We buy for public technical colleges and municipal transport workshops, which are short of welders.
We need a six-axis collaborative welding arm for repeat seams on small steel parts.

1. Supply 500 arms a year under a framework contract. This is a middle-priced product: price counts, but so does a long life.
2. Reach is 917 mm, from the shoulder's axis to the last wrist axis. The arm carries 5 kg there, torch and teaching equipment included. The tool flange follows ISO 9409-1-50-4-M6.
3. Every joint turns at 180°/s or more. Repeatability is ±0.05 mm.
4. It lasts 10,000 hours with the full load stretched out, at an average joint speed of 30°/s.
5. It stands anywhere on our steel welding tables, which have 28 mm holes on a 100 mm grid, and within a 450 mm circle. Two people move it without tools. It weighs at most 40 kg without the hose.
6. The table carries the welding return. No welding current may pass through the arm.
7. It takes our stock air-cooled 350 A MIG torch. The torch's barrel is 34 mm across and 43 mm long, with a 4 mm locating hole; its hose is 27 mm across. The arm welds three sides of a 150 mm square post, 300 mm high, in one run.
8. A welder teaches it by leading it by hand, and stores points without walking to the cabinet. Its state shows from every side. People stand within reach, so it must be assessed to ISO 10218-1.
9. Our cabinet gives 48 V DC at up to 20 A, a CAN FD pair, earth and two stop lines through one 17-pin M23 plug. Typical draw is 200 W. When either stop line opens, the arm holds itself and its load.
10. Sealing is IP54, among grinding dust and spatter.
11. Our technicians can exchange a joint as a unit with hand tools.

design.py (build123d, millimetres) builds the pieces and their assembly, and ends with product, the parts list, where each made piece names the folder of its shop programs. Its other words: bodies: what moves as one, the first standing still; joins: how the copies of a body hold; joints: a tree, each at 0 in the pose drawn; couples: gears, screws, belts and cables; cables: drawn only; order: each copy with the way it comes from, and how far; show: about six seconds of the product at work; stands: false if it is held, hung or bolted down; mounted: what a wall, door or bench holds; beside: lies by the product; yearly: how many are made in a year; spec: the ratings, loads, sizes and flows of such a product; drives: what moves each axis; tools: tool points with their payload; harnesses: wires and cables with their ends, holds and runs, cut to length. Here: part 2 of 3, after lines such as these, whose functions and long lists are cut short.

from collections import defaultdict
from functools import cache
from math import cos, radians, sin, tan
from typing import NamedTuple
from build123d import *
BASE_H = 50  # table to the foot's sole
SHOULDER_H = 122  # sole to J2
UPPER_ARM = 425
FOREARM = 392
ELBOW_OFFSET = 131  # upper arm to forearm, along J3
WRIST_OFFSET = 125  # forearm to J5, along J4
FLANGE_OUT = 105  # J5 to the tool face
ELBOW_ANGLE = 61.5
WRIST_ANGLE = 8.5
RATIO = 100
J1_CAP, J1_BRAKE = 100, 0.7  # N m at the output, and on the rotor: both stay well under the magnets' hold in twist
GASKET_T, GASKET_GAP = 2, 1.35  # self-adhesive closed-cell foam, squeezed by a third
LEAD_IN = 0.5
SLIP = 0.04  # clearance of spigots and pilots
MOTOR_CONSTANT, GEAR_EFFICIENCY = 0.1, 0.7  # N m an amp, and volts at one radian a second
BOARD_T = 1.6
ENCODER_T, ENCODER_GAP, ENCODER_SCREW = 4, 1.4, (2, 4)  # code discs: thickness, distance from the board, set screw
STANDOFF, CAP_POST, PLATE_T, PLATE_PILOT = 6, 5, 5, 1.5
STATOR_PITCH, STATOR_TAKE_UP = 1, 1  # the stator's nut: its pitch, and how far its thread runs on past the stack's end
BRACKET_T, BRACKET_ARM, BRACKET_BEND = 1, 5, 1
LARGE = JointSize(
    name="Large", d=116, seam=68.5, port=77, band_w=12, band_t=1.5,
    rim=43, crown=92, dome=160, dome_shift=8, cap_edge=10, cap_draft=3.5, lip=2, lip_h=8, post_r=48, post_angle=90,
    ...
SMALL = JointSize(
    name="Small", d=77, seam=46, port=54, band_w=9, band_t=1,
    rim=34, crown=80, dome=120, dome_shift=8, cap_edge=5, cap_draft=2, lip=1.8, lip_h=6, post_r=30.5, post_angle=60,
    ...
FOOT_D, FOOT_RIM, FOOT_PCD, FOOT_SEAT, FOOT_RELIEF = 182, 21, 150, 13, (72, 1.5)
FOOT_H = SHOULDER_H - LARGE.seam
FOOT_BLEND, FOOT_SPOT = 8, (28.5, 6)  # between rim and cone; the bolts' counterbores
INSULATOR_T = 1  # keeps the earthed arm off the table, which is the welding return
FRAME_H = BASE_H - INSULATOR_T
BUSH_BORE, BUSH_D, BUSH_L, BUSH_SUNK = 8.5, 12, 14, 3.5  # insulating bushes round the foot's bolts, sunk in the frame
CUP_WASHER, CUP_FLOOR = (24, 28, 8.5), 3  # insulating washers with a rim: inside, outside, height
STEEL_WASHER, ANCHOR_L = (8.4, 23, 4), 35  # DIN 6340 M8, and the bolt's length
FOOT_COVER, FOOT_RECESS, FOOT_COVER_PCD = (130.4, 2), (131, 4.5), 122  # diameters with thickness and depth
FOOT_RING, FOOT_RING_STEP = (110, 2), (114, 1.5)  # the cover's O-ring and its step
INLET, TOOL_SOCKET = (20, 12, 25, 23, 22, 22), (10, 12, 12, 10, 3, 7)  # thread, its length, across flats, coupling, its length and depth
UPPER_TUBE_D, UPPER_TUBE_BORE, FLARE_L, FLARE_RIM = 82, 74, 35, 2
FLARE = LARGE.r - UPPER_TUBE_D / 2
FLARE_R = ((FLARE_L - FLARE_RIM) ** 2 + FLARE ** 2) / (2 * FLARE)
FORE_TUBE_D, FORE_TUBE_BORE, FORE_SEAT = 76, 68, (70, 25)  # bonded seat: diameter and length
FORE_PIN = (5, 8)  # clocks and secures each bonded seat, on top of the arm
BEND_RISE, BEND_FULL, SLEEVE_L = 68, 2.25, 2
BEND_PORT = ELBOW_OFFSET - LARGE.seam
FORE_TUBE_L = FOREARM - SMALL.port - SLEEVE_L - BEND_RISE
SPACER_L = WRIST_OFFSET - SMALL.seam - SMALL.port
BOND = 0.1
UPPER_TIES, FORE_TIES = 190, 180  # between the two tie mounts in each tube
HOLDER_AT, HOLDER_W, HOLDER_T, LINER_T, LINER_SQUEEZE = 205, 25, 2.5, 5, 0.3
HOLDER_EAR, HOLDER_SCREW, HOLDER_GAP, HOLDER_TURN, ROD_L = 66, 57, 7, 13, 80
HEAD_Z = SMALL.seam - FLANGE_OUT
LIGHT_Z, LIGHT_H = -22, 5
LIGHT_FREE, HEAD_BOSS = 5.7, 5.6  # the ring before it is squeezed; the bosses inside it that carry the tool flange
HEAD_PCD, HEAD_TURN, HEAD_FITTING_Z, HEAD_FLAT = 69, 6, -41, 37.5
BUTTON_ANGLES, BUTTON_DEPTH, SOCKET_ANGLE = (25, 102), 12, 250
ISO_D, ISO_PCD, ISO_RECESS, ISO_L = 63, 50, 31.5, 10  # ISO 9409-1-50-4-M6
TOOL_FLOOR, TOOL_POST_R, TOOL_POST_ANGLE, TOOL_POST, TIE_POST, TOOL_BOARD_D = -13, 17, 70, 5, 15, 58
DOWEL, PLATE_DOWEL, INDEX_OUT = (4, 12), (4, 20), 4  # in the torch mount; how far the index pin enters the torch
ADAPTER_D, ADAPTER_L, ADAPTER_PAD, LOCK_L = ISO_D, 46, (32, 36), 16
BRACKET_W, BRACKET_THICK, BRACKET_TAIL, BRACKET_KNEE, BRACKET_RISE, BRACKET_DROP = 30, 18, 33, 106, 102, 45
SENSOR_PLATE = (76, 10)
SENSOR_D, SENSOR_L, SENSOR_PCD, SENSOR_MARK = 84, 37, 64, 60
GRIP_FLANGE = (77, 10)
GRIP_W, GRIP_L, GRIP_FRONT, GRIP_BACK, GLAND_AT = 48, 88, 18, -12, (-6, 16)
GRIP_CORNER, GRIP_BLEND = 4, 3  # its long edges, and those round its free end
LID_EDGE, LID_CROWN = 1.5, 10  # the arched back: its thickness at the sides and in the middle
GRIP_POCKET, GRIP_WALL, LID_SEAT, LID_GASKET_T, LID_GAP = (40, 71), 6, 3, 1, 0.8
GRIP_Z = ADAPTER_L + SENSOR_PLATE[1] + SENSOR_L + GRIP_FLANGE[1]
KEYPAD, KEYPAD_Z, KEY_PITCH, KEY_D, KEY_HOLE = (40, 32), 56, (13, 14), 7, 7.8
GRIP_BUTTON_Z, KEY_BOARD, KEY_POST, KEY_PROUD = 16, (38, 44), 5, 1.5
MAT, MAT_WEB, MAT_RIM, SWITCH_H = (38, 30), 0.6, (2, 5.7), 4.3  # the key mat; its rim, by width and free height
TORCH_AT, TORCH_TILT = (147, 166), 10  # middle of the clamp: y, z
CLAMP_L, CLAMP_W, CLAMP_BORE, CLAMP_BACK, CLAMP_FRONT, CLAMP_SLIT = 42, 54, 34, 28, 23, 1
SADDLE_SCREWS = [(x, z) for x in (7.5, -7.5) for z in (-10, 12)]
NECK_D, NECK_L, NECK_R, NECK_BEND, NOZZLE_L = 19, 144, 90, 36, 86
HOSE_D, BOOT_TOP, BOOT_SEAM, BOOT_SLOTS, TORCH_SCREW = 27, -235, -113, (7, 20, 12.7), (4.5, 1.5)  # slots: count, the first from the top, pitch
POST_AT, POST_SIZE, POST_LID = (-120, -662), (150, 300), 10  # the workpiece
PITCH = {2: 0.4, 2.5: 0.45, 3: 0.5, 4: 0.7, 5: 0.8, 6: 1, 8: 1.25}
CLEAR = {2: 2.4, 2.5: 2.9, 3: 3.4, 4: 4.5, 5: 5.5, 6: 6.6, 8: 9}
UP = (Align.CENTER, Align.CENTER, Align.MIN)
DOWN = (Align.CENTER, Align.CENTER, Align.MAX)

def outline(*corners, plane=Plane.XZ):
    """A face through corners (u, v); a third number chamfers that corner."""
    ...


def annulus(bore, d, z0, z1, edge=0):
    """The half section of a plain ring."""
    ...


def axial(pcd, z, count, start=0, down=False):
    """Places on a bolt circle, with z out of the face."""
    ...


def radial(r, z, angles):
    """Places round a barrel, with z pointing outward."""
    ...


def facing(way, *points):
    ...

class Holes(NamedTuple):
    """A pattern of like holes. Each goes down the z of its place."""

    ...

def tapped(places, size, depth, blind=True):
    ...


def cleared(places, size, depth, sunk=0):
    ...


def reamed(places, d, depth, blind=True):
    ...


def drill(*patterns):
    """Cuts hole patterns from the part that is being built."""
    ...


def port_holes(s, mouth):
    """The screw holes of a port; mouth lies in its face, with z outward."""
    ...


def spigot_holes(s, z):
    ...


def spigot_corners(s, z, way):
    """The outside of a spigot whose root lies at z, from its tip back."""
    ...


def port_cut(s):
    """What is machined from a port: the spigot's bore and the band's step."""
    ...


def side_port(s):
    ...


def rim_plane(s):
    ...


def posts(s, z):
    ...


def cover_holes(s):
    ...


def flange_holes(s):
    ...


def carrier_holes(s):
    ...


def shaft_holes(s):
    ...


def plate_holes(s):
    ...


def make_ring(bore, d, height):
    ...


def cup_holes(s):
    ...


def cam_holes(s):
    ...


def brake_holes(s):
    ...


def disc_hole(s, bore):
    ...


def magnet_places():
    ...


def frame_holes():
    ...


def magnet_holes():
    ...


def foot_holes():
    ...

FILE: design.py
def make_socket(thread, thread_l, af, nose_d, nose_l, deep):
    """A round panel socket: thread below z = 0, hexagon and coupling above."""
    with BuildPart() as socket:
        with BuildSketch():
            RegularPolygon(af / 2, 6, major_radius=False)
        extrude(amount=3)
        Cylinder(nose_d / 2, nose_l, align=UP)
        Cylinder(thread / 2, thread_l, align=DOWN)
        drill(Holes([Pos(0, 0, nose_l)], nose_d - 2, deep))
    return socket.part


# ================================================================ Upper arm and forearm
def upper_tube_holes():
    return [spigot_holes(LARGE, side * (UPPER_ARM / 2 - LARGE.port + LARGE.band_w / 2)) for side in (1, -1)]


def make_upper_tube():
    end, r, bore = UPPER_ARM / 2 - LARGE.port, UPPER_TUBE_D / 2, UPPER_TUBE_BORE / 2
    with BuildPart() as tube:
        with BuildSketch(Plane.XZ):
            add(outline((bore, 0), (bore, end - 8), (LARGE.spigot_bore / 2, end), *spigot_corners(LARGE, end, 1), (LARGE.r, end - 0.1),
                        (LARGE.r, end - FLARE_RIM), (r + FLARE / 2, end - FLARE_L), (r, end - FLARE_L), (r, 0), plane=Plane.XY))
            with Locations((r + FLARE_R, end - FLARE_L)):
                Circle(FLARE_R, mode=Mode.SUBTRACT)
        revolve(axis=Axis.Z)
        mirror(about=Plane.XY)
        drill(*upper_tube_holes())
    return tube.part


def bend_port():
    return Pos(-BEND_PORT, 0, 0) * Rot(0, -90, 0)


@cache
def bend_sweep(wall=0):
    """The reducing bend between the elbow's port and the forearm: circles that fan out from its inner corner."""
    start, steps = LARGE.band_w + 1 - BEND_PORT, 10
    circles = []
    for k in range(steps + 1):
        a = radians(90 * k / steps)
        full = (sin(a) ** BEND_FULL + cos(a) ** BEND_FULL) ** (-1 / BEND_FULL)
        inner = Vector(start + (-FORE_TUBE_D / 2 - start) * sin(a), 0, BEND_RISE + (LARGE.r - BEND_RISE) * cos(a))
        outer = Vector(start + (FORE_TUBE_D / 2 - start) * sin(a) * full, 0, BEND_RISE - (LARGE.r + BEND_RISE) * cos(a) * full)
        across = inner - outer
        circles.append(Face(Wire.make_circle(across.length / 2 - wall, Plane((inner + outer) / 2, x_dir=(0, 1, 0), z_dir=(across.Z, 0, -across.X)))))
    with BuildPart() as bend:
        sweep(circles, Edge.make_spline([c.center() for c in circles]), multisection=True)
    return bend.part


@cache
def bend_room():
    """The cored hollow of the bend, with a collar left at each end."""
    with BuildPart() as room:
        add(bend_sweep(LARGE.wall))
        split(bisect_by=Plane.YZ.offset(LARGE.band_w + 5 - BEND_PORT))
        split(bisect_by=Plane.XY.offset(BEND_RISE - 5), keep=Keep.BOTTOM)
        with Locations(bend_port() * Pos(0, 0, -LARGE.band_w - 6)):
            Cylinder(LARGE.port_bore / 2, 40, align=UP)
        with Locations((0, 0, BEND_RISE - 6)):
            Cylinder(FORE_SEAT[0] / 2 - 5, 50, align=UP)
    return room.part


def fore_pins(d, *levels):
    """Holes for the forearm's pins in a face of diameter d."""
    return reamed([p for z in levels for p in radial(d / 2, z, [90])], FORE_PIN[0], 6, blind=False)


def bend_holes():
    return [port_holes(LARGE, bend_port()), fore_pins(FORE_SEAT[0], BEND_RISE + FORE_SEAT[1] / 2)]


def make_elbow_bend():
    seat = (FORE_SEAT[0] - BOND) / 2
    with BuildPart() as bend:
        add(bend_sweep())
        revolve(outline((0, BEND_RISE), (seat, BEND_RISE), (seat, BEND_RISE + FORE_SEAT[1], LEAD_IN), (0, BEND_RISE + FORE_SEAT[1])), Axis.Z)
        with Locations(bend_port()):
            Cylinder(LARGE.r, LARGE.band_w + 1, align=DOWN)
            add(port_cut(LARGE), mode=Mode.SUBTRACT)
        add(bend_room(), mode=Mode.SUBTRACT)
        drill(*bend_holes())
    return bend.part


def fore_tube_holes():
    return fore_pins(FORE_TUBE_D, FORE_SEAT[1] / 2, FORE_TUBE_L - FORE_SEAT[1] / 2)


def make_forearm_tube():
    r, bore, seat, deep = FORE_TUBE_D / 2, FORE_TUBE_BORE / 2, FORE_SEAT[0] / 2, FORE_SEAT[1] + 1
    with BuildPart() as tube:
        revolve(outline((seat, 0, LEAD_IN), (r, 0, 0.3), (r, FORE_TUBE_L, 0.3), (seat, FORE_TUBE_L, LEAD_IN), (seat, FORE_TUBE_L - deep),
                        (bore, FORE_TUBE_L - deep - 2), (bore, deep + 2), (seat, deep)), Axis.Z)
        drill(fore_tube_holes())
    return tube.part


def sleeve_holes():
    return [spigot_holes(SMALL, SLEEVE_L + SMALL.band_w / 2), fore_pins(FORE_SEAT[0], -FORE_SEAT[1] / 2)]


def make_forearm_sleeve():
    seat, low = (FORE_SEAT[0] - BOND) / 2, -FORE_SEAT[1]
    with BuildPart() as sleeve:
        revolve(outline(*spigot_corners(SMALL, SLEEVE_L, 1), (FORE_TUBE_D / 2, SLEEVE_L - 0.1), (FORE_TUBE_D / 2, 0), (seat, 0), (seat, low, LEAD_IN),
                        (seat - 3, low, LEAD_IN), (seat - 3, SLEEVE_L - 10), (SMALL.spigot_bore / 2, SLEEVE_L - 4)), Axis.Z)
        drill(*sleeve_holes())
    return sleeve.part


def spacer_holes():
    return [port_holes(SMALL, Pos(0, 0, SPACER_L)), spigot_holes(SMALL, -SMALL.band_w / 2)]


def make_wrist_spacer():
    with BuildPart() as spacer:
        revolve(outline(*spigot_corners(SMALL, 0, -1), (SMALL.r, 0.1, 0.3), (SMALL.r, SPACER_L), (SMALL.port_bore / 2 + 1, SPACER_L),
                        (SMALL.port_bore / 2 + 1, 8), (SMALL.spigot_bore / 2, 3)), Axis.Z)
        with Locations((0, 0, SPACER_L)):
            add(port_cut(SMALL), mode=Mode.SUBTRACT)
        drill(*spacer_holes())
    return spacer.part


# ================================================================ Hose holder
def holder_strip(r, gap, t, ear, corner):
    """The section of half a pipe clamp: an arch of inner radius r, and two ears a gap off the split."""
    with BuildSketch() as strip:
        for radius, level, round_, mode in ((r + t, gap + t, corner, Mode.ADD), (r, gap, corner + t, Mode.SUBTRACT)):
            with BuildSketch(mode=mode) as side:
                Circle(radius)
                with Locations((0, level - r)):
                    Rectangle(2 * ear, 2 * r)
                fillet([v for v in side.vertices() if abs(v.Y - level) < 0.01 and abs(v.X) < radius], round_)
    return strip.sketch


def make_holder_band():
    with BuildPart() as band:
        extrude(holder_strip(FORE_TUBE_D / 2 + LINER_T, HOLDER_GAP, HOLDER_T, HOLDER_EAR, HOLDER_T), amount=HOLDER_W / 2, both=True)
        drill(holder_holes())
    return band.part


def holder_holes():
    return cleared(facing((0, 1, 0), *[(side * HOLDER_SCREW, HOLDER_GAP + HOLDER_T, 0) for side in (1, -1)]), 6, HOLDER_GAP + HOLDER_T)


def make_holder_liner():
    r, lip, free = FORE_TUBE_D / 2, 2, LINER_T + LINER_SQUEEZE
    with BuildPart() as liner:
        extrude(holder_strip(r - LINER_SQUEEZE, HOLDER_GAP - free, free, HOLDER_EAR, 2 * HOLDER_T), amount=HOLDER_W / 2 + lip, both=True)
        for z in (HOLDER_W / 2, -HOLDER_W / 2 - lip):  # lips over the band's edges
            extrude(Pos(0, 0, z) * holder_strip(r + LINER_T, HOLDER_GAP, HOLDER_T, HOLDER_EAR, HOLDER_T), amount=lip)
        drill(holder_holes())
    return liner.part


def make_dowel(d, length):
    with BuildPart() as pin:
        revolve(annulus(0, d, 0, length, d / 10), Axis.Z)
    return pin.part


def make_nut(size, af, height, collar=0):
    with BuildPart() as nut:
        with BuildSketch():
            RegularPolygon(af / 2, 6, major_radius=False)
            Circle(size / 2, mode=Mode.SUBTRACT)
        extrude(amount=height)
        if collar:
            revolve(outline((size / 2, height), (0.47 * af, height), (0.4 * af, height + collar), (size / 2, height + collar)), Axis.Z)
    return nut.part


# ================================================================ Flange head
def head_port():
    return Pos(0, 0, HEAD_Z) * Rot(180, 0, 0)


def head_screws(z):
    return axial(HEAD_PCD, z, 6, HEAD_TURN)


def head_pins(z, down=False):
    return axial(HEAD_PCD, z, 2, HEAD_TURN + 30, down)


def head_holes():
    face, top = SMALL.r - HEAD_FLAT, LIGHT_Z + LIGHT_H
    return {"port": port_holes(SMALL, head_port()), "flange": tapped(head_screws(top), 2.5, 9), "pins": reamed(head_pins(top), 3, 4.5),
            "buttons": Holes(radial(SMALL.r, HEAD_FITTING_Z, BUTTON_ANGLES), 12, 10, tap=0.75, cbore=(14.5, face)),
            "socket": Holes(radial(SMALL.r, HEAD_FITTING_Z, [SOCKET_ANGLE]), 10, 10, tap=0.75, cbore=(14.5, face))}


def make_head():
    with BuildPart() as head:
        revolve(annulus(SMALL.port_bore, SMALL.d, HEAD_Z, LIGHT_Z), Axis.Z)
        with Locations(*head_screws(LIGHT_Z), *head_pins(LIGHT_Z)):
            Cylinder(HEAD_BOSS / 2, LIGHT_H, align=UP)
        with Locations(head_port()):
            add(port_cut(SMALL), mode=Mode.SUBTRACT)
        drill(*head_holes().values())
    return head.part


def make_light_ring():
    """Translucent silicone: it seals the head, and carries no load."""
    with BuildPart() as ring:
        revolve(annulus(SMALL.port_bore, SMALL.d, 0, LIGHT_FREE), Axis.Z)
        drill(Holes(head_screws(LIGHT_FREE) + head_pins(LIGHT_FREE), HEAD_BOSS, LIGHT_FREE))
    return ring.part


def tool_flange_holes():
    back = LIGHT_Z + LIGHT_H
    return {"head": cleared(head_screws(-ISO_L), 2.5, -ISO_L - back, sunk=2.5), "tool": tapped(axial(ISO_PCD, 0, 4), 6, 9),
            "dowel": reamed(axial(ISO_PCD, 0, 1, 45), 6, 6.2), "pins": reamed(head_pins(back, down=True), 3, 4),
            "board": tapped(axial(2 * TOOL_POST_R, TOOL_FLOOR, 3, TOOL_POST_ANGLE, down=True), 2, 4)}


def make_tool_flange():
    """Its face is ISO 9409-1-50-4-M6."""
    back = LIGHT_Z + LIGHT_H
    with BuildPart() as flange:
        revolve(outline((0, TOOL_FLOOR), (SMALL.port_bore / 2, TOOL_FLOOR), (SMALL.port_bore / 2, back), (SMALL.r, back), (SMALL.r, -ISO_L, 1), (ISO_D / 2, -ISO_L),
                        (ISO_D / 2, 0, 1), (ISO_RECESS / 2, 0, LEAD_IN), (ISO_RECESS / 2, -6.2), (0, -6.2)), Axis.Z)
        drill(*tool_flange_holes().values())
    return flange.part


def tool_board_posts(z=0):
    return axial(2 * TOOL_POST_R, z, 3, -TOOL_POST_ANGLE)


def make_tool_board():
    with BuildPart() as board:
        with BuildSketch():
            Circle(TOOL_BOARD_D / 2)
            with Locations(*tool_board_posts()):
                Circle(1.1, mode=Mode.SUBTRACT)
        extrude(amount=BOARD_T)
    return board.part


def make_push_button():
    with BuildPart() as button:
        revolve(outline((0, -BUTTON_DEPTH), (6, -BUTTON_DEPTH), (6, 0), (7, 0), (7, 2, 0.8), (4.7, 2), (4.7, 1.4), (4.4, 1.4), (4.4, 2.6, 0.5), (0, 2.6)), Axis.Z)
    return button.part


def make_tool_plug():
    """An angled M8 plug; its cable leaves along -x."""
    with BuildPart() as plug:
        revolve(outline((0, -4), (4, -4), (4, 3), (5.5, 3), (5.5, 11, 0.5), (4.5, 11), (4.5, 20, 1.5), (0, 20)), Axis.Z)
        with Locations(Pos(0, 0, 15) * Rot(0, -90, 0)):
            Cone(4, 3, 18, align=UP)
    return plug.part


# ================================================================ Torch mount
def torch_frame():
    """In the tool's frame: the middle of the clamp, with z toward the nozzle."""
    return Pos(0, *TORCH_AT) * Rot(TORCH_TILT, 0, 0)


def dowelled(places):
    """Holes for half a dowel."""
    return reamed(places, DOWEL[0], DOWEL[1] / 2 + 0.5)


def plate_pins(z, down=False):
    """Two dowels run from the adapter through the sensor plate into the sensor."""
    return [p for angle in (150, 210) for p in axial(ISO_PCD, z, 1, angle, down)]


def saddle_pins(side):
    return facing((0, side, 0), *[(0, -CLAMP_BACK, z) for z in (CLAMP_L / 2 - 4.5, 4.5 - CLAMP_L / 2)])


def adapter_holes():
    level = ADAPTER_L - BRACKET_THICK / 2
    return {"bolts": cleared(axial(ISO_PCD, 0, 4, down=True), 6, ADAPTER_L), "dowel": reamed(axial(ISO_PCD, 0, 1, 45, down=True), 6, 6.2),
            "bracket": dowelled([Pos(0, 0, ADAPTER_L - BRACKET_THICK)]), "plate": reamed(plate_pins(ADAPTER_L), PLATE_DOWEL[0], (PLATE_DOWEL[1] - SENSOR_PLATE[1]) / 2),
            "lock": tapped(facing((1, 0, 0), *[(ADAPTER_PAD[0], y, level) for y in (10, -10)]), 5, ADAPTER_PAD[0] - BRACKET_W / 2, blind=False)}


def make_tool_adapter():
    with BuildPart() as adapter:
        with BuildSketch() as plan:
            Circle(ADAPTER_D / 2)
            with Locations((ADAPTER_PAD[0] / 2, 0)):
                RectangleRounded(*ADAPTER_PAD, 1)
            fillet(plan.vertices().group_by(Axis.X)[0], 9)
        extrude(amount=ADAPTER_L)
        revolve(outline((0, -4), ((ISO_RECESS - SLIP) / 2, -4, LEAD_IN), ((ISO_RECESS - SLIP) / 2, 0), (0, 0)), Axis.Z)
        with Locations((0, 0, ADAPTER_L)):  # slot for the bracket's tongue
            Box(BRACKET_W + 0.1, 2 * ADAPTER_D, BRACKET_THICK, align=DOWN, mode=Mode.SUBTRACT)
        drill(*adapter_holes().values())
    return adapter.part


def bracket_holes():
    back = -CLAMP_BACK - BRACKET_THICK
    return [cleared(axial(ISO_PCD, ADAPTER_L, 2, 90), 6, BRACKET_THICK),
            cleared([torch_frame() * p for p in facing((0, -1, 0), *[(x, back, z) for x, z in SADDLE_SCREWS])], 6, BRACKET_THICK),
            dowelled([torch_frame() * p for p in saddle_pins(1)]), dowelled(facing((0, 0, -1), (0, 0, ADAPTER_L - BRACKET_THICK)))]


def make_torch_bracket():
    def leg(y, z):
        return tuple((torch_frame() * Pos(0, y, z)).position)[1:]

    low, front, back, end = ADAPTER_L - BRACKET_THICK, -CLAMP_BACK, -CLAMP_BACK - BRACKET_THICK, BRACKET_DROP
    with BuildPart() as bracket:
        with BuildSketch(Plane.YZ) as side:
            knees = [leg(back, 12 - BRACKET_RISE), (BRACKET_KNEE - 8, ADAPTER_L)]
            Polygon((-BRACKET_TAIL, low), (BRACKET_KNEE, low), leg(front, -BRACKET_RISE), leg(front, end), leg(back, end), *knees, (-BRACKET_TAIL, ADAPTER_L), align=None)
            fillet([side.vertices().sort_by_distance((*knee, 0))[0] for knee in knees], 16)
        extrude(amount=BRACKET_W / 2, both=True)
        drill(*bracket_holes())
    return bracket.part


def pinch_places(y):
    return facing((0, 1, 0), *[(i * (CLAMP_W / 2 - 5.5), y, k * CLAMP_L / 4) for i in (1, -1) for k in (1, -1)])


def index_hole(side, depth):
    """A pin in the saddle's bed enters the torch, and sets both its turn and its height."""
    return reamed(facing((0, side, 0), (0, -CLAMP_BORE / 2 + 0.2 * side, 0)), DOWEL[0], depth + 0.2)


def saddle_holes():
    return [tapped(pinch_places(-CLAMP_SLIT / 2), 5, 9),
            tapped(facing((0, -1, 0), *[(x, -CLAMP_BACK, z) for x, z in SADDLE_SCREWS]), 6, 15, blind=False), dowelled(saddle_pins(-1)), index_hole(1, DOWEL[1] - INDEX_OUT)]


def clamp_holes():
    return cleared(pinch_places(CLAMP_FRONT), 5, CLAMP_FRONT, sunk=CLAMP_FRONT - 12)


def clamp_half(way, high, flank):
    """The section of half the torch clamp: an octagon's half round the bore."""
    with BuildSketch() as half:
        corners = [(CLAMP_W / 2, CLAMP_SLIT / 2), (CLAMP_W / 2, flank), (BRACKET_W / 2, high)]
        Polygon(*[(way * x, way * y) for x, y in corners + [(-x, y) for x, y in corners[::-1]]], align=None)
        Circle(CLAMP_BORE / 2, mode=Mode.SUBTRACT)
    return half.sketch


def make_torch_saddle():
    with BuildPart() as saddle:
        extrude(clamp_half(-1, CLAMP_BACK, 16), amount=CLAMP_L / 2, both=True)
        drill(*saddle_holes())
    return saddle.part


def make_torch_clamp():
    with BuildPart() as clamp:
        extrude(clamp_half(1, CLAMP_FRONT, 8), amount=CLAMP_L / 2, both=True)
        drill(clamp_holes())
    return clamp.part


# ================================================================ Torch, bought complete with its hose
def torch_screws():
    return radial(17, -69, range(0, 360, 90))


def make_torch_body():
    r, half = CLAMP_BORE / 2, CLAMP_L / 2 + 0.5
    with BuildPart() as body:
        revolve(outline((4, -120), (15, -120), (15, -90), (17, -90), (17, -30), (21, -30), (21, -half, 1), (r, -half), (r, half), (21, half, 1), (21, 30),
                        (24, 30, 2), (25, 58), (22, 64), (18, 67), (17, 73), (14, 75), (12.5, 84, 1), (NECK_D / 2, 84), (NECK_D / 2, 70), (4, 70)), Axis.Z)
        with BuildSketch(*[Plane(p) for p in radial(21.5, 45, range(0, 360, 45))]):  # flutes of the neck's union nut
            RectangleRounded(22, 10, 2)
        extrude(amount=5, mode=Mode.SUBTRACT)
        drill(Holes(torch_screws(), *TORCH_SCREW), index_hole(-1, INDEX_OUT + 0.5))
    return body.part


def make_torch_screw():
    with BuildPart() as head:
        Cylinder(TORCH_SCREW[0] / 2, TORCH_SCREW[1], align=DOWN)
        with BuildSketch():
            RegularPolygon(1, 6, major_radius=False)
        extrude(amount=-1, mode=Mode.SUBTRACT)
    return head.part


def make_torch_nut():
    with BuildPart() as nut:
        with BuildSketch(Plane.XY.offset(-63)):
            RegularPolygon(21, 6, major_radius=False)
        extrude(amount=33)
        revolve(outline((17, -63), (18.5, -63), (18.5, -51), (23.5, -51, 2.5), (23.5, -30, 2.5), (17, -30)), Axis.Z, mode=Mode.INTERSECT)
    return nut.part


def make_torch_sleeve():
    with BuildPart() as sleeve:
        revolve(outline((HOSE_D / 2, BOOT_TOP), (18.5, BOOT_TOP, 2), (20.5, -140), (21, -90, 2), (15, -90), (15, -120), (HOSE_D / 2, -120)), Axis.Z)
        revolve(annulus(40.4, 44, BOOT_SEAM - 0.4, BOOT_SEAM + 0.4), Axis.Z, mode=Mode.SUBTRACT)
        for k in range(BOOT_SLOTS[0]):  # slots that let it bend, in crossed pairs
            with BuildSketch(Plane.XZ.rotated((0, 0, 90 * k + 90))):
                with Locations(*[(side * 19, BOOT_TOP + BOOT_SLOTS[1] + BOOT_SLOTS[2] * k) for side in (1, -1)]):
                    SlotOverall(22, 4.5)
            extrude(amount=25, both=True, mode=Mode.SUBTRACT)
    return sleeve.part


def nozzle_frame():
    """In the torch's frame: the end of the neck's bend."""
    return Pos(0, -NECK_R, NECK_L) * Rot(NECK_BEND, 0, 0) * Pos(0, NECK_R, 0)


def make_torch_neck():
    with BuildPart() as neck:
        with BuildSketch(Plane.XY.offset(NECK_L)) as section:
            Circle(NECK_D / 2)
            Circle(3, mode=Mode.SUBTRACT)
        revolve(axis=Axis((0, -NECK_R, NECK_L), (1, 0, 0)), revolution_arc=NECK_BEND)
        extrude(section.sketch, amount=70 - NECK_L)
        with Locations(nozzle_frame()):
            add(make_ring(6, NECK_D, 40))
    return neck.part


def make_nozzle_seat():
    with BuildPart() as seat:
        revolve(outline((NECK_D / 2, 0), (11.5, 0, 0.5), (12, 5), (11, 6), (13.5, 17), (14.5, 18), (14.5, 22), (NECK_D / 2, 22)), Axis.Z)
    return seat.part


def make_gas_nozzle():
    with BuildPart() as nozzle:
        revolve(outline((NECK_D / 2, 22), (15, 22, 0.5), (15, 42, 1), (13, 42), (13, 56), (9.5, NOZZLE_L, 0.5), (7.5, NOZZLE_L), (NECK_D / 2, 56)), Axis.Z)
    return nozzle.part


def make_contact_tip():
    with BuildPart() as tip:
        revolve(outline((0.7, 32), (3, 32), (3, 40), (4, 40), (4, NOZZLE_L - 2, 2), (0.7, NOZZLE_L - 2)), Axis.Z)
    return tip.part


# ================================================================ Force sensor and guiding grip
def sensor_plate_holes():
    t = SENSOR_PLATE[1]
    return [cleared(axial(ISO_PCD, t, 4), 6, t, sunk=8), tapped(axial(SENSOR_PCD, t, 4, 45), 4, t, blind=False), reamed(plate_pins(t), PLATE_DOWEL[0], t, blind=False)]


def make_sensor_plate():
    with BuildPart() as plate:
        revolve(annulus(20, SENSOR_PLATE[0], 0, SENSOR_PLATE[1], 1), Axis.Z)
        drill(*sensor_plate_holes(), sensor_plate_notch())
    return plate.part


def sensor_plate_notch():
    return Holes(radial(SENSOR_PLATE[0] / 2, SENSOR_PLATE[1] / 2, [SENSOR_MARK]), 6, 3, blind=True)


def grip_screws(z):
    return [Rot(0, 0, a) * Pos(SENSOR_PCD / 2, 0, z) for a in (65, 115, 245, 295)]


def sensor_holes():
    return [cleared(axial(SENSOR_PCD, SENSOR_L, 4, 45), 4, SENSOR_L, sunk=SENSOR_L - 8), tapped(grip_screws(SENSOR_L), 4, 9),
            dowelled(axial(SENSOR_PCD, SENSOR_L, 2)), dowelled(plate_pins(0, down=True))]


def make_force_sensor():
    with BuildPart() as sensor:
        revolve(annulus(0, SENSOR_D, 0, SENSOR_L, 1.5), Axis.Z)
        drill(*sensor_holes(), Holes(radial(SENSOR_D / 2, SENSOR_L - 8, [SENSOR_MARK]), 8, 3), Holes([Pos(0, 0, SENSOR_L)], 24, 12))
    return sensor.part


def grip_studs(z):
    return facing((0, 0, -1), *[(x, y, z) for x in (17, -17) for y in (10, -5)])


def grip_flange_holes():
    t = GRIP_FLANGE[1]
    return [cleared(grip_screws(t), 4, t, sunk=4.2), cleared(grip_studs(0), 4, t, sunk=4.2), dowelled(axial(SENSOR_PCD, 0, 2, down=True))]


def make_grip_flange():
    with BuildPart() as flange:
        revolve(annulus(20, GRIP_FLANGE[0], 0, GRIP_FLANGE[1], 1), Axis.Z)
        drill(*grip_flange_holes())
    return flange.part


def grip_front(z=0, under=0):
    """A plane in the grip's key face, or under it; its x is the grip's, and its z looks outward."""
    return Plane((0, GRIP_FRONT - under, z), x_dir=(1, 0, 0), z_dir=(0, 1, 0))


def grip_back():
    return Plane((0, GRIP_BACK, GRIP_L / 2), x_dir=(1, 0, 0), z_dir=(0, -1, 0))


def key_places():
    return GridLocations(*KEY_PITCH, 3, 2).local_locations


def lid_screws():
    return GridLocations(22, (GRIP_L + GRIP_POCKET[1]) / 2, 2, 2).local_locations


def key_board_posts():
    return GridLocations(KEY_BOARD[0] - 8, KEY_BOARD[1] - 6, 2, 2).local_locations


def grip_holes():
    floor = Location(grip_front(KEYPAD_Z, GRIP_WALL))
    return {"flange": tapped(grip_studs(0), 4, (GRIP_L - GRIP_POCKET[1]) / 2 + 4, blind=False), "way": Holes(facing((0, 0, -1), (0, -4, 0)), 12, 10),
            "keys": Holes([Location(grip_front(KEYPAD_Z)) * p for p in key_places()], KEY_HOLE, GRIP_WALL),
            "button": Holes([Location(grip_front(GRIP_BUTTON_Z))], 12, GRIP_WALL, tap=0.75),
            "gland": Holes(facing((1, 0, 0), (GRIP_W / 2, *GLAND_AT)), 8, 6, tap=1),
            "lid": tapped([Location(grip_back()) * p for p in lid_screws()], 2.5, 5),
            "board": tapped([floor * p * Rot(180, 0, 0) for p in key_board_posts()], 2, 3.6)}


def make_grip():
    with BuildPart() as grip:
        with BuildSketch() as plan:
            with Locations((0, (GRIP_FRONT + GRIP_BACK) / 2)):
                Rectangle(GRIP_W, GRIP_FRONT - GRIP_BACK)
            fillet(plan.vertices().group_by(Axis.Y)[-1], GRIP_CORNER)
        extrude(amount=GRIP_L)
        fillet(grip.edges().group_by(Axis.Z)[-1].sort_by(Axis.Y)[1:], GRIP_BLEND)
        with BuildSketch(grip_back()):  # room for the board
            RectangleRounded(*GRIP_POCKET, 5.5)
        extrude(amount=GRIP_BACK + GRIP_WALL - GRIP_FRONT, mode=Mode.SUBTRACT)
        drill(*grip_holes().values())
    return grip.part


def lid_holes():
    return cleared([p * Pos(0, 0, LID_CROWN) for p in lid_screws()], 2.5, LID_CROWN, sunk=LID_CROWN - LID_SEAT)


def make_grip_lid():
    with BuildPart() as lid:
        with BuildSketch(Plane.XZ):
            with BuildLine():
                sides = Polyline((-GRIP_W / 2, LID_EDGE), (-GRIP_W / 2, 0), (GRIP_W / 2, 0), (GRIP_W / 2, LID_EDGE))
                ThreePointArc(sides @ 1, (0, LID_CROWN), sides @ 0)
            make_face()
        extrude(amount=GRIP_L / 2, both=True)
        with BuildSketch():
            RectangleRounded(GRIP_W, GRIP_L, GRIP_BLEND)
        extrude(amount=2 * LID_CROWN, mode=Mode.INTERSECT)
        drill(lid_holes())
    return lid.part


def make_lid_gasket():
    with BuildPart() as gasket:
        with BuildSketch():
            RectangleRounded(GRIP_W - 0.4, GRIP_L - 0.4, GRIP_BLEND)
            RectangleRounded(*GRIP_POCKET, 5.5, mode=Mode.SUBTRACT)
            with Locations(*lid_screws()):
                Circle(CLEAR[2.5] / 2, mode=Mode.SUBTRACT)
        extrude(amount=LID_GASKET_T)
    return gasket.part


def make_key_mat():
    """Six keys on one unbroken web behind the grip's wall; the key board presses its rim tight."""
    with BuildPart() as mat:
        with BuildSketch():
            RectangleRounded(*MAT, 4)
        extrude(amount=-MAT_RIM[1], taper=1)
        with BuildSketch(Plane.XY.offset(-MAT_WEB)):
            RectangleRounded(*[side - 2 * MAT_RIM[0] for side in MAT], 2)
        extrude(amount=-MAT_RIM[1], taper=-1, mode=Mode.SUBTRACT)
        with Locations(*key_places()):
            Cone(KEY_D / 2 + 0.15, KEY_D / 2, GRIP_WALL + KEY_PROUD, align=UP)
        fillet(mat.edges().group_by(Axis.Z)[-1], 0.5)
    return mat.part


def make_key_panel():
    with BuildPart() as panel:
        with BuildSketch():
            RectangleRounded(*KEYPAD, 6)
            with Locations(*key_places()):
                Circle(KEY_HOLE / 2, mode=Mode.SUBTRACT)
        extrude(amount=1)
    return panel.part


def make_key_board():
    with BuildPart() as board:
        with BuildSketch():
            RectangleRounded(*KEY_BOARD, 4)
            with Locations(*key_board_posts()):
                Circle(1.1, mode=Mode.SUBTRACT)
        extrude(amount=BOARD_T)
    return board.part


def make_key():
    with BuildPart() as key:
        Box(6, 6, 3.6, align=UP)
        Cylinder(1.75, SWITCH_H, align=UP)
    return key.part


def make_gland():
    with BuildPart() as gland:
        revolve(outline((2, -5), (4, -5), (4, 0), (5, 0), (5, 3, 0.5), (3.5, 3), (3, 6), (2, 6)), Axis.Z)
    return gland.part


def make_workpiece():
    """A square tube, whose lid is to be welded on."""
    with BuildPart() as post:
        with BuildSketch():
            RectangleRounded(POST_SIZE[0], POST_SIZE[0], 8)
            RectangleRounded(POST_SIZE[0] - 16, POST_SIZE[0] - 16, 3, mode=Mode.SUBTRACT)
        extrude(amount=POST_SIZE[1])
    return post.part


def make_workpiece_lid():
    with BuildPart() as lid:
        with BuildSketch():
            RectangleRounded(POST_SIZE[0] - 8, POST_SIZE[0] - 8, 4)
        extrude(amount=POST_LID)
    return lid.part


# ================================================================ Where everything stands, and in which order it goes together
PAINT, BAND_RUBBER, CAP_PLASTIC = "#a7b2bd paint", "#a7b2bd rubber", "#a7b2bd plastic"
ALU, CAST_ALU, SATIN, BLACK = "aluminium 6061-T6", "aluminium A356", "anodised aluminium", "#202124 anodised"
LAMINATE = "phenolic laminate"

# Bearings, lip seals and dowels that are pressed in stand at their nominal sizes; the grip lies in their fits
pieces, places, bodies, joins, order = {}, defaultdict(list), defaultdict(list), [], []


def made(name, material, finish, **more):
    pieces[name] = {"folder": name.lower().replace(" ", "_"), "material": material, "finish": finish, **more}
    return name


def bought(name, sold_as, grams=None, material="steel", finish="bright steel", **more):
    pieces[name] = {"bought": sold_as, **({"grams": grams, "material": material, "finish": finish} if grams else {}), **more}
    return name


def screw(size, length, standard="ISO4762"):
    kind = {"ISO4762": "Cap screw", "ISO7380": "Button screw", "ISO10642": "Sunk screw", "ISO4026": "Set screw"}[standard]
    return bought(f"{kind} M{size}x{length}", f"{standard} M{size}x{length}", finish="zinc steel")


def dowel(d, length):
    return bought(f"Dowel {d}x{length}", f"ISO2338 {d}x{length}")


def point(frame, x=0, y=0, z=0):
    return [round(v, 3) for v in (frame * Pos(x, y, z)).position]


def way(frame, x=0, y=0, z=1):
    return [round(v, 6) for v in (frame * Pos(x, y, z)).position - frame.position]


def female(*patterns):
    return [{"male": False, "d": h.d, "pitch": h.tap, "from": point(p), "to": point(p, z=-h.depth)} for h in patterns for p in h.places]


def male(d, pitch, length):
    return [{"male": True, "d": d, "pitch": pitch, "from": [0, 0, 0], "to": [0, 0, -length]}]


def standoff(name, size, af, length, stud):
    return bought(name, f"male-female hexagon standoff M{size} x {length} + {stud}, {af} across flats, brass", round(0.007 * af * af * length, 1), "brass", "nickel",
                  threads=male(size, PITCH[size], stud) + female(tapped([Pos(0, 0, length)], size, min(6, length - 1))))


def copy(piece, body, *frames):
    """Places copies of a piece on a body, and gives their names."""
    names = [f"{piece}-{len(places[piece]) + k + 1}" for k in range(len(frames))]
    places[piece] += frames
    bodies[body] += names
    return names


def put(steps, piece, body, frame, come=(0, 0, 1), travel=150, join=None):
    """One copy, and the step that brings it from the side "come" of its frame."""
    name, = copy(piece, body, frame)
    steps.append({"put": [name], "from": way(frame, *come), "travel": travel} if steps else {"put": [name]})
    if join:
        joins.append([name, *join])
    return name


def fasten(steps, piece, body, frame, seats, travel=60):
    """Screws, nuts or posts; those that go the same way share a step."""
    names, by_way = copy(piece, body, *[frame * p for p in seats]), defaultdict(list)
    for name, seat in zip(names, seats):
        by_way[tuple(way(frame * seat))].append(name)
    steps += [{"put": some, "from": list(come), "travel": travel} for come, some in by_way.items()]
    return names


def press_pins(steps, size, into, body, frame, holes, kind=None):
    """Dowels, each pressed to the floor of its hole; steel, unless another kind is given."""
    joins.extend([pin, into, "press"] for pin in fasten(steps, kind or dowel(*size), body, frame, [p * Pos(0, 0, -holes.depth) for p in holes.places], 25))


def put_unit(steps, frame, parts, come=(0, 0, 1), travel=150):
    """The parts of one bought unit, each (piece, body)."""
    names = [copy(piece, body, frame)[0] for piece, body in parts]
    steps.append({"put": names, "from": way(frame, *come), "travel": travel})
    return names


def put_group(steps, name, group, come, travel=150):
    steps += [{"group": name, "steps": group}, {"put": ["@" + name], "from": come, "travel": travel}]


def close_port(s, mouth, body, steps=order):
    """The ring of radial screws in a port, and the band that is rolled over them."""
    fasten(steps, screw(*s.port_screws[1:], "ISO10642"), body, Pos(), port_holes(s, mouth).seats(), 20)
    band = copy(made(f"{s.name} band", "rubber NBR", BAND_RUBBER), body, mouth)
    steps.append({"put": band, "in_place": "opened"})  # a closed ring, stretched over the barrel beforehand and rolled into its step

def build_joint(s, n, at, fixed, output, angle=0):
    """Joint n, built aside, its output turned by angle; gives its steps and the copies that others refer to."""
    rotor, size, steps, j = f"J{n} rotor", s.name, [], {"size": s, "at": at, "body": fixed}
    gear = f"strain wave reducer, high-torque cup component set {s.gear} with hollow wave generator, {RATIO} to 1, {s.gear_nm} N m average"
    motor = f"frameless torque motor {s.stator[1]} x {s.stack}, bore {s.rotor_bore}, {s.motor_nm} N m, wound for {MOTOR_CONSTANT} N m/A and 3750 rpm under load on 48 V"
    own, brake_nm = ("J1 ", J1_BRAKE) if n == 1 else ("", s.brake_nm)  # J1's brake has weaker springs in the same body
    brake = f"thin hollow spring-applied brake {brake_nm} N m, 48 V 5 W, {s.brake[0]} x {s.brake[1]}"
    roller = "crossed roller bearing {} x {} x {}, split outer ring".format(*s.roller)
    ball, rear_ball = ("thin section bearing {} x {} x {}, radial, sealed".format(*sizes) for sizes in (s.ball, s.rear_ball))

    def unit(name, sold_as, large, small, *more, **words):
        return bought(f"{size} {name}", sold_as, large if s is LARGE else small, *more, **words)

    def level(z):
        return at * Pos(0, 0, z)

    def nut_thread(outside, high, low):
        return {"male": outside, "d": s.stator_nut[1], "pitch": STATOR_PITCH, "from": [0, 0, high], "to": [0, 0, low]}

    def code_disc(name, bore, z, body, *grams):
        hole = disc_hole(s, bore)
        sold_as = f"absolute magnetic encoder disc, nonius tracks of {s.pole_pairs} and {s.pole_pairs - 1} pole pairs, on a hub {s.encoder_d} x {bore} x {ENCODER_T}"
        put(steps, unit(name, sold_as, *grams, "steel", "blackened steel", threads=female(hole)), body, level(z), travel=40)
        fasten(steps, screw(*ENCODER_SCREW, "ISO4026"), body, level(z), radial((bore - SLIP) / 2 + ENCODER_SCREW[1], ENCODER_T / 2, [s.key_angle]), s.r)

    below, turned = (0, 0, -1), at * Rot(0, 0, angle)
    j["housing"] = put(steps, made(f"{size} housing", CAST_ALU, PAINT), fixed, at)
    put_unit(steps, level(s.z_roller), [(unit("main bearing outer ring", roller, 173, 71), fixed), (unit("main bearing inner ring", roller, 127, 49), output)], below, 40)
    cover = []
    ring = put(cover, made(f"{size} bearing cover", ALU, "aluminium"), fixed, at)
    seal = unit("lip seal", "slim shaft seal {} x {} x {}, type G, NBR".format(*s.seal), 6, 3, "rubber NBR", "black rubber")
    put(cover, seal, fixed, level(s.z_roller - s.seal[2]), travel=20, join=(ring, "press"))
    put_group(steps, f"J{n} cover", cover, way(at, *below), 30)
    fasten(steps, screw(*s.cover_screws[1:]), fixed, at, cover_holes(s).seats(), 30)
    shaft = []
    thread = {"d": s.roller[0], "pitch": s.nut_pitch, "from": [0, 0, s.z_cup], "to": [0, 0, s.z_seat]}
    flange = put(shaft, made(f"{size} output flange", "aluminium 7075-T6", "hard anodised aluminium", threads=[{"male": True, **thread}]), output, turned)
    press_pins(shaft, s.cup_pin, flange, output, turned, flange_holes(s)["pins"])
    tube = put(shaft, made(f"{size} cable tube", "stainless steel 304", "stainless steel"), output, at, travel=40, join=(flange, "glue"))
    put(shaft, made(f"{size} tube liner", "PTFE", "white plastic"), output, at, join=(tube, "press"))
    put_group(steps, f"J{n} output", shaft, way(at, *below))
    put(steps, made(f"{size} bearing nut", "steel C45", "blackened steel", threads=[{"male": False, **thread}]), output, turned)
    j["cup"] = put(steps, unit("flexspline", gear, 84, 35), output, turned)
    fasten(steps, screw(*s.cup_screws[1:]), output, turned, cup_holes(s).seats(), 130)
    put(steps, unit("circular spline", gear, 190, 68, "ductile iron", "grey steel"), fixed, at)
    cam = []
    carrier = put(cam, made(f"{size} motor carrier", ALU, "aluminium", threads=[nut_thread(False, s.z_plate - PLATE_PILOT - 0.3, s.z_nut - STATOR_TAKE_UP)]), fixed, at)
    outer, inner = put_unit(cam, level(s.z_ball), [(unit("cam bearing outer ring", ball, 32, 16), fixed), (unit("cam bearing inner ring", ball, 20, 10), rotor)], below, 30)
    put(cam, made(f"{size} bearing retainer", "stainless spring steel 301", "stainless steel"), fixed, level(s.z_carrier), below, 20)
    j["cam"] = put(cam, unit("wave generator", gear, 215, 70, threads=female(cam_holes(s))), rotor, at, below, 30)
    rings = [(bought(f"{size} tube bearing {side} ring", f"BEARING {s.bearing_no}"), body) for side, body in (("outer", rotor), ("inner", output))]
    tube_bearing, _ = put_unit(cam, level(s.z_inner_ball), rings, travel=60)  # it slides over the tube, and keeps the grease in
    joins.extend([[carrier, outer, "glue"], [inner, j["cam"], "press"], [tube_bearing, j["cam"], "press"]])
    put_group(steps, f"J{n} cam", cam, way(at))
    fasten(steps, screw(*s.spline_screws[1:]), fixed, at, carrier_holes(s)[0].seats(), 110)
    j["stator"], = copy(unit("stator", motor, 291, 68, "laminated silicon steel", "steel"), fixed, at)
    windings = copy(unit("end winding", motor, 84, 35, "copper, potted", "copper"), fixed, level(s.z_stack - s.winding), level(s.z_nut))
    steps.append({"put": [j["stator"], *windings], "from": way(at), "travel": 100})
    put(steps, made(f"{size} stator nut", "steel C45", "blackened steel", threads=[nut_thread(True, s.z_nut + s.stator_nut[2], s.z_nut)]), fixed, at, travel=80)
    j["winding"], spindle = windings[1], []
    hub = put(spindle, made(f"{size} rotor shaft", "alloy steel 42CrMo4", "blackened steel"), rotor, at)
    j["rotor"] = put(spindle, unit("rotor", motor, 191, 54, "steel ring with neodymium magnets", "nickel"), rotor, at, travel=60, join=(hub, "glue"))
    put_group(steps, f"J{n} spindle", spindle, way(at), 100)
    fasten(steps, screw(*s.shaft_screws[1:]), rotor, at, shaft_holes(s).seats(), 90)
    rings = [(unit("rear bearing outer ring", rear_ball, 5, 2.5), fixed), (unit("rear bearing inner ring", rear_ball, 3, 1.5), rotor)]
    joins.append([put_unit(steps, level(s.z_plate), rings, travel=60)[1], hub, "press"])  # its outer ring floats in the plate
    put(steps, made(f"{size} brake plate", ALU, "aluminium"), fixed, at, travel=60)
    fasten(steps, screw(*s.plate_screw), fixed, at, plate_holes(s)["carrier"].seats())
    j["brake"], _ = put_unit(steps, at, [(unit(own + "brake", brake, 250, 105, finish="zinc steel"), fixed), (unit(own + "brake disc", brake, 20, 9, finish="black linings"), rotor)], travel=60)
    fasten(steps, screw(*s.brake_screws[1:]), fixed, at, brake_holes(s).seats())
    code_disc("motor code disc", s.shaft_end, s.z_motor_disc, rotor, 55, 15)  # set against a gauge laid across the three pillars
    j["board"] = put(steps, made(f"{size} drive board", "FR4", "green"), fixed, level(s.z_board), travel=40)
    fasten(steps, standoff(f"{size} board post", s.post, s.post_af, STANDOFF, 8), fixed, at, posts(s, s.z_parts), 30)
    code_disc("output code disc", s.tube_end, s.z_output_disc, output, 62, 18)  # set on a 0.5 mm feeler laid on its head
    j["bracket"] = put(steps, made(f"{size} cable bracket", "stainless steel 304", "stainless steel"), fixed, level(s.z_bracket), travel=30)
    fasten(steps, standoff(f"{size} cap post", s.post, s.post_af, CAP_POST, 5), fixed, at, posts(s, s.z_bracket + BRACKET_T), 30)
    j["steps"] = steps
    return j


def output_mouth(s, at):
    """The face of the port into which a joint's output reaches."""
    return at * Pos(0, 0, -s.seam)


def gap_ring(s, at, body, come, steps=order):
    put(steps, made(f"{s.name} gap ring", "PTFE", "light grey plastic"), body, output_mouth(s, at), (0, 0, come), 20)


def tie_mounts(steps, tube, body, middle, bore, apart):
    """One is bonded into each end of an arm's tube, where a hand reaches it; gives each copy with its frame."""
    mount = bought("Tie mount", "cable tie mount 12.5 x 12.5 for bonding", 0.4, "PA6", "white plastic")
    frames = {end: middle * Location(Plane((-bore / 2, 0, end * apart / 2), x_dir=(0, 0, 1), z_dir=(1, 0, 0))) for end in (-1, 1)}
    return [(put(steps, mount, body, at, (end, 0, 0), 60, join=(tube, "glue")), at) for end, at in frames.items()]


def joint_frame(frame, cap, port):
    return frame * Location(Plane((0, 0, 0), x_dir=port, z_dir=cap))


UPPER_ARM_X = -LARGE.port - LARGE.seam
FOOT_AT = Pos(0, 0, BASE_H)
SHOULDER_AT = Pos(UPPER_ARM_X, 0, BASE_H + SHOULDER_H)
FOREARM_AT = SHOULDER_AT * Pos(ELBOW_OFFSET, 0, UPPER_ARM) * Rot(ELBOW_ANGLE, 0, 0)
WRIST_AT = FOREARM_AT * Pos(-WRIST_OFFSET, 0, FOREARM) * Rot(WRIST_ANGLE, 0, 0)
HAND_AT = WRIST_AT * Pos(0, 0, SMALL.seam + SMALL.port) * Rot(90, 0, 0)
TOOL_AT = HAND_AT * Pos(0, 0, FLANGE_OUT)
TORCH = TOOL_AT * torch_frame()
GRIP_AT = TOOL_AT * Pos(0, 0, GRIP_Z)
J1_AT = joint_frame(FOOT_AT * Pos(0, 0, SHOULDER_H), (0, 0, 1), (-1, 0, 0))
J2_AT = joint_frame(SHOULDER_AT, (-1, 0, 0), (0, 0, 1))
J3_AT = joint_frame(SHOULDER_AT * Pos(0, 0, UPPER_ARM), (-1, 0, 0), (0, 0, -1))
J4_AT = joint_frame(FOREARM_AT * Pos(0, 0, FOREARM), (1, 0, 0), (0, 0, -1))
J5_AT = joint_frame(WRIST_AT, (0, 0, -1), (1, 0, 0))
J6_AT = joint_frame(HAND_AT, (0, 0, -1), (0, -1, 0))

# Base
put(order, made("Base frame", ALU, SATIN), "base", Pos())
MAGNET = "switchable magnet 52 x 75 x 106 with T handle, 270 kg"
magnets = []
for place in magnet_places():
    magnets += put_unit(order, place, [(bought("Magnet", MAGNET, 1450, finish="zinc steel", threads=female(magnet_holes())), "base"),
                                       (bought("Magnet handle", MAGNET, 90, finish="zinc steel"), "base")], (1, 0, 0), 70)[:1]
fasten(order, screw(6, 16), "base", Pos(), frame_holes()[0].seats(), 20)
put(order, made("Foot insulator", LAMINATE, "light grey plastic"), "base", Pos(0, 0, FRAME_H), travel=80)

# The foot takes J1 and its loom while it is still open below
foot, FOOT_COVER_AT = [], FOOT_AT * Pos(0, 0, FOOT_RECESS[1] - FOOT_COVER[1])
foot_copy = put(foot, made("Foot", CAST_ALU, PAINT), "base", FOOT_AT)
INLET_AT, EARTH_AT = FOOT_AT * foot_holes()["inlet"].places[0], FOOT_AT * foot_holes()["earth"].seats()[0]
inlet = put(foot, bought("Arm socket", "circular connector M23, 17 pins, earth leading, screened, panel, M20 x 1.5, 63 V, 8 A a pin, with leads", 50, "brass", "nickel", threads=male(20, 1.5, INLET[1])),
            "base", INLET_AT, travel=20)
earth_screw = put(foot, screw(4, 8), "base", EARTH_AT * Pos(0, 0, 0.8), travel=30)  # over a serrated ring terminal
j1 = build_joint(LARGE, 1, J1_AT, "shoulder", "base")
gap_ring(LARGE, J1_AT, "base", 1, foot)
put_group(foot, "J1", j1["steps"], way(J1_AT), 60)
close_port(LARGE, FOOT_AT * Pos(0, 0, FOOT_H), "base", foot)
put(foot, bought("Foot O-ring", "ORING {}x{}".format(*FOOT_RING)), "base", FOOT_AT * Pos(0, 0, FOOT_RECESS[1] + FOOT_RING_STEP[1] / 2), (0, 0, -1), 20)
put(foot, made("Foot cover", "aluminium 5052-H32", SATIN), "base", FOOT_COVER_AT, (0, 0, -1), 20)
fasten(foot, screw(3, 6, "ISO7380"), "base", FOOT_COVER_AT, axial(FOOT_COVER_PCD, 0, 6, 30, down=True), 20)
put_group(order, "foot", foot, [0, 0, 1], 80)
# Each anchor bolt takes 14 N m and threadlocker: 8.7 kN, more than twice what J1's peak torque and the base moment ask, and 29 MPa across the cup washer's plies.
for seat in [FOOT_AT * p for p in foot_holes()["bolts"].seats()]:
    put(order, made("Bolt bush", LAMINATE, "grey plastic"), "base", seat * Pos(0, 0, FOOT_SPOT[1] - FOOT_SEAT - INSULATOR_T - BUSH_SUNK), travel=40)
    put(order, made("Cup washer", LAMINATE, "light grey plastic"), "base", seat, travel=40)
    put(order, bought("Large washer M8", "hardened clamping washer DIN 6340 for M8, 8.4 x 23 x 4", 11.3, "steel", "zinc steel"), "base", seat * Pos(0, 0, CUP_FLOOR), travel=40)
    put(order, screw(8, ANCHOR_L, "ISO7380"), "base", seat * Pos(0, 0, CUP_FLOOR + STEEL_WASHER[2]), travel=55)

# Shoulder and upper arm
j2 = build_joint(LARGE, 2, J2_AT, "upper arm", "shoulder")
gap_ring(LARGE, J2_AT, "shoulder", -1, j2["steps"])
put_group(order, "J2", j2["steps"], way(J2_AT), 30)
close_port(LARGE, J1_AT * side_port(LARGE), "shoulder")
upper, UPPER_TUBE_AT = [], SHOULDER_AT * Pos(0, 0, UPPER_ARM / 2)
upper_copy = put(upper, made("Upper tube", ALU, SATIN), "upper arm", UPPER_TUBE_AT)
upper_mounts = tie_mounts(upper, upper_copy, "upper arm", UPPER_TUBE_AT, UPPER_TUBE_BORE, UPPER_TIES)
put_group(order, "upper tube", upper, [0, 0, 1], 30)
close_port(LARGE, J2_AT * side_port(LARGE), "upper arm")
j3 = build_joint(LARGE, 3, J3_AT, "upper arm", "forearm", -ELBOW_ANGLE)
put_group(order, "J3", j3["steps"], [0, 0, 1], 30)
close_port(LARGE, J3_AT * side_port(LARGE), "upper arm")

# Forearm
forearm = []
tube_copy = put(forearm, made("Forearm tube", ALU, SATIN), "forearm", FOREARM_AT * Pos(0, 0, BEND_RISE))
fore_mounts = tie_mounts(forearm, tube_copy, "forearm", FOREARM_AT * Pos(0, 0, BEND_RISE + FORE_TUBE_L / 2), FORE_TUBE_BORE, FORE_TIES)
put(forearm, made("Elbow bend", CAST_ALU, PAINT), "forearm", FOREARM_AT, (0, 0, -1), 40, join=(tube_copy, "glue"))
put(forearm, made("Forearm sleeve", ALU, SATIN), "forearm", FOREARM_AT * Pos(0, 0, BEND_RISE + FORE_TUBE_L), travel=40, join=(tube_copy, "glue"))
press_pins(forearm, FORE_PIN, tube_copy, "forearm", FOREARM_AT * Pos(0, 0, BEND_RISE), fore_tube_holes()._replace(depth=FORE_PIN[1]))
gap_ring(LARGE, J3_AT, "forearm", -1)
put_group(order, "forearm", forearm, [1, 0, 0], 30)
close_port(LARGE, FOREARM_AT * bend_port(), "forearm")

# Wrist
j4 = build_joint(SMALL, 4, J4_AT, "forearm", "wrist 1", WRIST_ANGLE)
put_group(order, "J4", j4["steps"], way(FOREARM_AT), 30)
close_port(SMALL, J4_AT * side_port(SMALL), "forearm")
gap_ring(SMALL, J4_AT, "wrist 1", -1)
SPACER_AT = J5_AT * side_port(SMALL)
put(order, made("Wrist spacer", ALU, PAINT), "wrist 1", SPACER_AT, (0, 0, -1), 30)
close_port(SMALL, SPACER_AT * Pos(0, 0, SPACER_L), "wrist 1")
j5 = build_joint(SMALL, 5, J5_AT, "wrist 1", "wrist 2")
put_group(order, "J5", j5["steps"], [-1, 0, 0], 30)
close_port(SMALL, SPACER_AT, "wrist 1")
gap_ring(SMALL, J5_AT, "wrist 2", -1)
j6 = build_joint(SMALL, 6, J6_AT, "wrist 2", "tool")
put_group(order, "J6", j6["steps"], way(WRIST_AT), 30)
close_port(SMALL, J6_AT * side_port(SMALL), "wrist 2")
arm_joints = [j1, j2, j3, j4, j5, j6]

# Flange head
gap_ring(SMALL, J6_AT, "tool", -1)
head_copy = put(order, made("Head", ALU, BLACK), "tool", TOOL_AT, travel=30)
close_port(SMALL, TOOL_AT * head_port(), "tool")
bought("Push button", "short panel push button 12 mm, momentary, 24 V 0.1 A", 5, "stainless steel 304", "stainless steel", threads=male(12, 0.75, BUTTON_DEPTH))
buttons = fasten(order, "Push button", "tool", TOOL_AT, head_holes()["buttons"].seats(), 20)
SOCKET_AT = TOOL_AT * head_holes()["socket"].seats()[0]
bought("Tool socket", "circular connector M8 A, 4 pins, panel, front mount, 30 V, 3 A, with leads", 6, "brass", "nickel",
       threads=male(10, 0.75, TOOL_SOCKET[1]) + female(Holes([Pos(0, 0, TOOL_SOCKET[4])], 8, TOOL_SOCKET[5], tap=1)))
tool_socket = put(order, "Tool socket", "tool", SOCKET_AT, travel=15)
press_pins(order, SMALL.cup_pin, head_copy, "tool", TOOL_AT, head_holes()["pins"])
light_ring = put(order, made("Light ring", "silicone", "#19e020 plastic"), "tool", TOOL_AT * Pos(0, 0, LIGHT_Z + (LIGHT_H - LIGHT_FREE) / 2), travel=20)
face = []
flange_copy = put(face, made("Tool flange", "aluminium 7075-T6", BLACK), "tool", TOOL_AT)
fasten(face, standoff("Short post", 2, 4, TOOL_POST, 3), "tool", TOOL_AT, tool_flange_holes()["board"].places, 20)
TOOL_BOARD_AT = TOOL_AT * Pos(0, 0, TOOL_FLOOR - TOOL_POST) * Rot(180, 0, 0)
tool_board = put(face, made("Tool board", "FR4", "green"), "tool", TOOL_BOARD_AT, travel=20)
fasten(face, screw(2, 5), "tool", TOOL_BOARD_AT, tool_board_posts(BOARD_T)[:2], 20)
tie_post, = fasten(face, standoff("Tie post", 2, 4, TIE_POST, 5), "tool", TOOL_BOARD_AT, tool_board_posts(BOARD_T)[2:], 20)
put_group(order, "tool flange", face, way(TOOL_AT), 30)
fasten(order, screw(2.5, 12), "tool", TOOL_AT, tool_flange_holes()["head"].seats(), 30)

# Caps
for j in arm_joints:
    s, at, lid = j["size"], j["at"], []
    cap_copy = put(lid, made(f"{s.name} cap", "PC-ABS V0", CAP_PLASTIC), j["body"], at)
    put(lid, made(f"{s.name} cap gasket", "foam", "black rubber"), j["body"], at * Location(rim_plane(s).offset(GASKET_GAP - GASKET_T)), (0, 0, -1), 20, join=(cap_copy, "glue"))
    put_group(order, f"{cap_copy} with gasket", lid, way(at), 70)
    fasten(order, screw(s.post, 6, "ISO7380"), j["body"], at, posts(s, s.z_boss + s.cap_wall), 25)

# Torch mount
press_pins(order, (6, 12), flange_copy, "tool", TOOL_AT, tool_flange_holes()["dowel"])
adapter_copy = put(order, made("Tool adapter", ALU, "polished aluminium"), "tool", TOOL_AT, travel=20)
press_pins(order, DOWEL, adapter_copy, "tool", TOOL_AT, adapter_holes()["bracket"])
press_pins(order, PLATE_DOWEL, adapter_copy, "tool", TOOL_AT, adapter_holes()["plate"])
put(order, made("Torch bracket", ALU, SATIN), "tool", TOOL_AT, travel=30)
SENSOR_PLATE_AT = TOOL_AT * Pos(0, 0, ADAPTER_L)
SENSOR_AT = SENSOR_PLATE_AT * Pos(0, 0, SENSOR_PLATE[1])
put(order, made("Sensor plate", ALU, BLACK), "tool", SENSOR_PLATE_AT, travel=20)
fasten(order, screw(6, 55), "tool", SENSOR_PLATE_AT, sensor_plate_holes()[0].seats(), 70)
fasten(order, screw(5, LOCK_L, "ISO4026"), "tool", TOOL_AT * Pos(BRACKET_W / 2 + LOCK_L - ADAPTER_PAD[0], 0), adapter_holes()["lock"].places, 20)
sensor = put(order, bought("Force sensor", "six-axis force and torque sensor 84 x 37, 200 N, 10 N m, 24 V, RS-485", 380, "aluminium", BLACK, threads=female(sensor_holes()[1])),
             "tool", SENSOR_AT, travel=20)
fasten(order, screw(4, 16), "tool", SENSOR_AT, sensor_holes()[0].seats())
press_pins(order, DOWEL, sensor, "tool", SENSOR_AT, sensor_holes()[2])

# Guiding grip
grip = []
grip_copy = put(grip, made("Grip", ALU, BLACK), "tool", GRIP_AT)
put(grip, made("Key panel", "PC", "#8b8f94 plastic"), "tool", GRIP_AT * Location(grip_front(KEYPAD_Z)), travel=10, join=(grip_copy, "glue"))
GRIP_BUTTON_AT, GLAND_FRAME = (GRIP_AT * grip_holes()[k].places[0] for k in ("button", "gland"))
grip_button = put(grip, "Push button", "tool", GRIP_BUTTON_AT, travel=20)
gland = put(grip, bought("Gland", "miniature screen-earthing cable gland M8 x 1 for 4 mm cable", 4, "brass", "blackened steel", threads=male(8, 1, 5)), "tool", GLAND_FRAME, travel=15)
fasten(grip, "Short post", "tool", GRIP_AT, grip_holes()["board"].places, 40)
put(grip, made("Key mat", "silicone", "#4a4c50 rubber"), "tool", GRIP_AT * Location(grip_front(KEYPAD_Z, GRIP_WALL)), (0, 0, -1), 40)
KEY_BOARD_AT = GRIP_AT * Location(grip_front(KEYPAD_Z, GRIP_WALL + KEY_POST + BOARD_T))
keypad = []
key_board = put(keypad, made("Key board", "FR4", "green"), "tool", KEY_BOARD_AT)
bought("Key", f"tact switch 6 x 6 x {SWITCH_H}, 12 V 50 mA", 0.3, "PA6", "#4a4c50 plastic")
joins += [[key, key_board, "solder"] for key in fasten(keypad, "Key", "tool", KEY_BOARD_AT * Pos(0, 0, BOARD_T), key_places(), 10)]
put_group(grip, "keypad", keypad, way(GRIP_AT, 0, -1, 0), 45)
fasten(grip, screw(2, 5), "tool", KEY_BOARD_AT, [p * Rot(180, 0, 0) for p in key_board_posts()], 35)
GRIP_FLANGE_AT = SENSOR_AT * Pos(0, 0, SENSOR_L)
put(grip, made("Grip flange", ALU, BLACK), "tool", GRIP_FLANGE_AT, (0, 0, -1), 20)
fasten(grip, screw(4, 12), "tool", GRIP_FLANGE_AT, grip_flange_holes()[1].seats(), 25)
put_group(order, "grip", grip, way(TOOL_AT), 20)
fasten(order, screw(4, 12), "tool", GRIP_FLANGE_AT, grip_flange_holes()[0].seats(), 25)
LID_AT = GRIP_AT * Location(grip_back().offset(LID_GAP))
put(order, made("Lid gasket", "rubber EPDM", "black rubber"), "tool", GRIP_AT * Location(grip_back()), travel=15, join=(grip_copy, "glue"))
put(order, made("Grip lid", ALU, BLACK), "tool", LID_AT, travel=15)
fasten(order, screw(2.5, 8), "tool", LID_AT, lid_holes().seats(), 20)
tool_plug = put(order, bought("Tool plug", "angled cable plug M8 A, 4 pins", 8, "TPU", "black plastic", threads=[{**male(8, 1, 4)[0], "from": [0, 0, 3]}]), "tool", SOCKET_AT, travel=10)

# Torch
GUN = "air-cooled MIG robot torch 350 A, 36 degree neck, with hose package"
saddle = []
saddle_copy = put(saddle, made("Torch saddle", ALU, SATIN), "tool", TORCH)
press_pins(saddle, DOWEL, saddle_copy, "tool", TORCH, saddle_holes()[2])
INDEX_PIN = bought("Ceramic pin 4x12", "zirconia dowel pin 4 x 12", 0.9, "zirconia ceramic", "white plastic")  # cannot bridge the torch's sheath
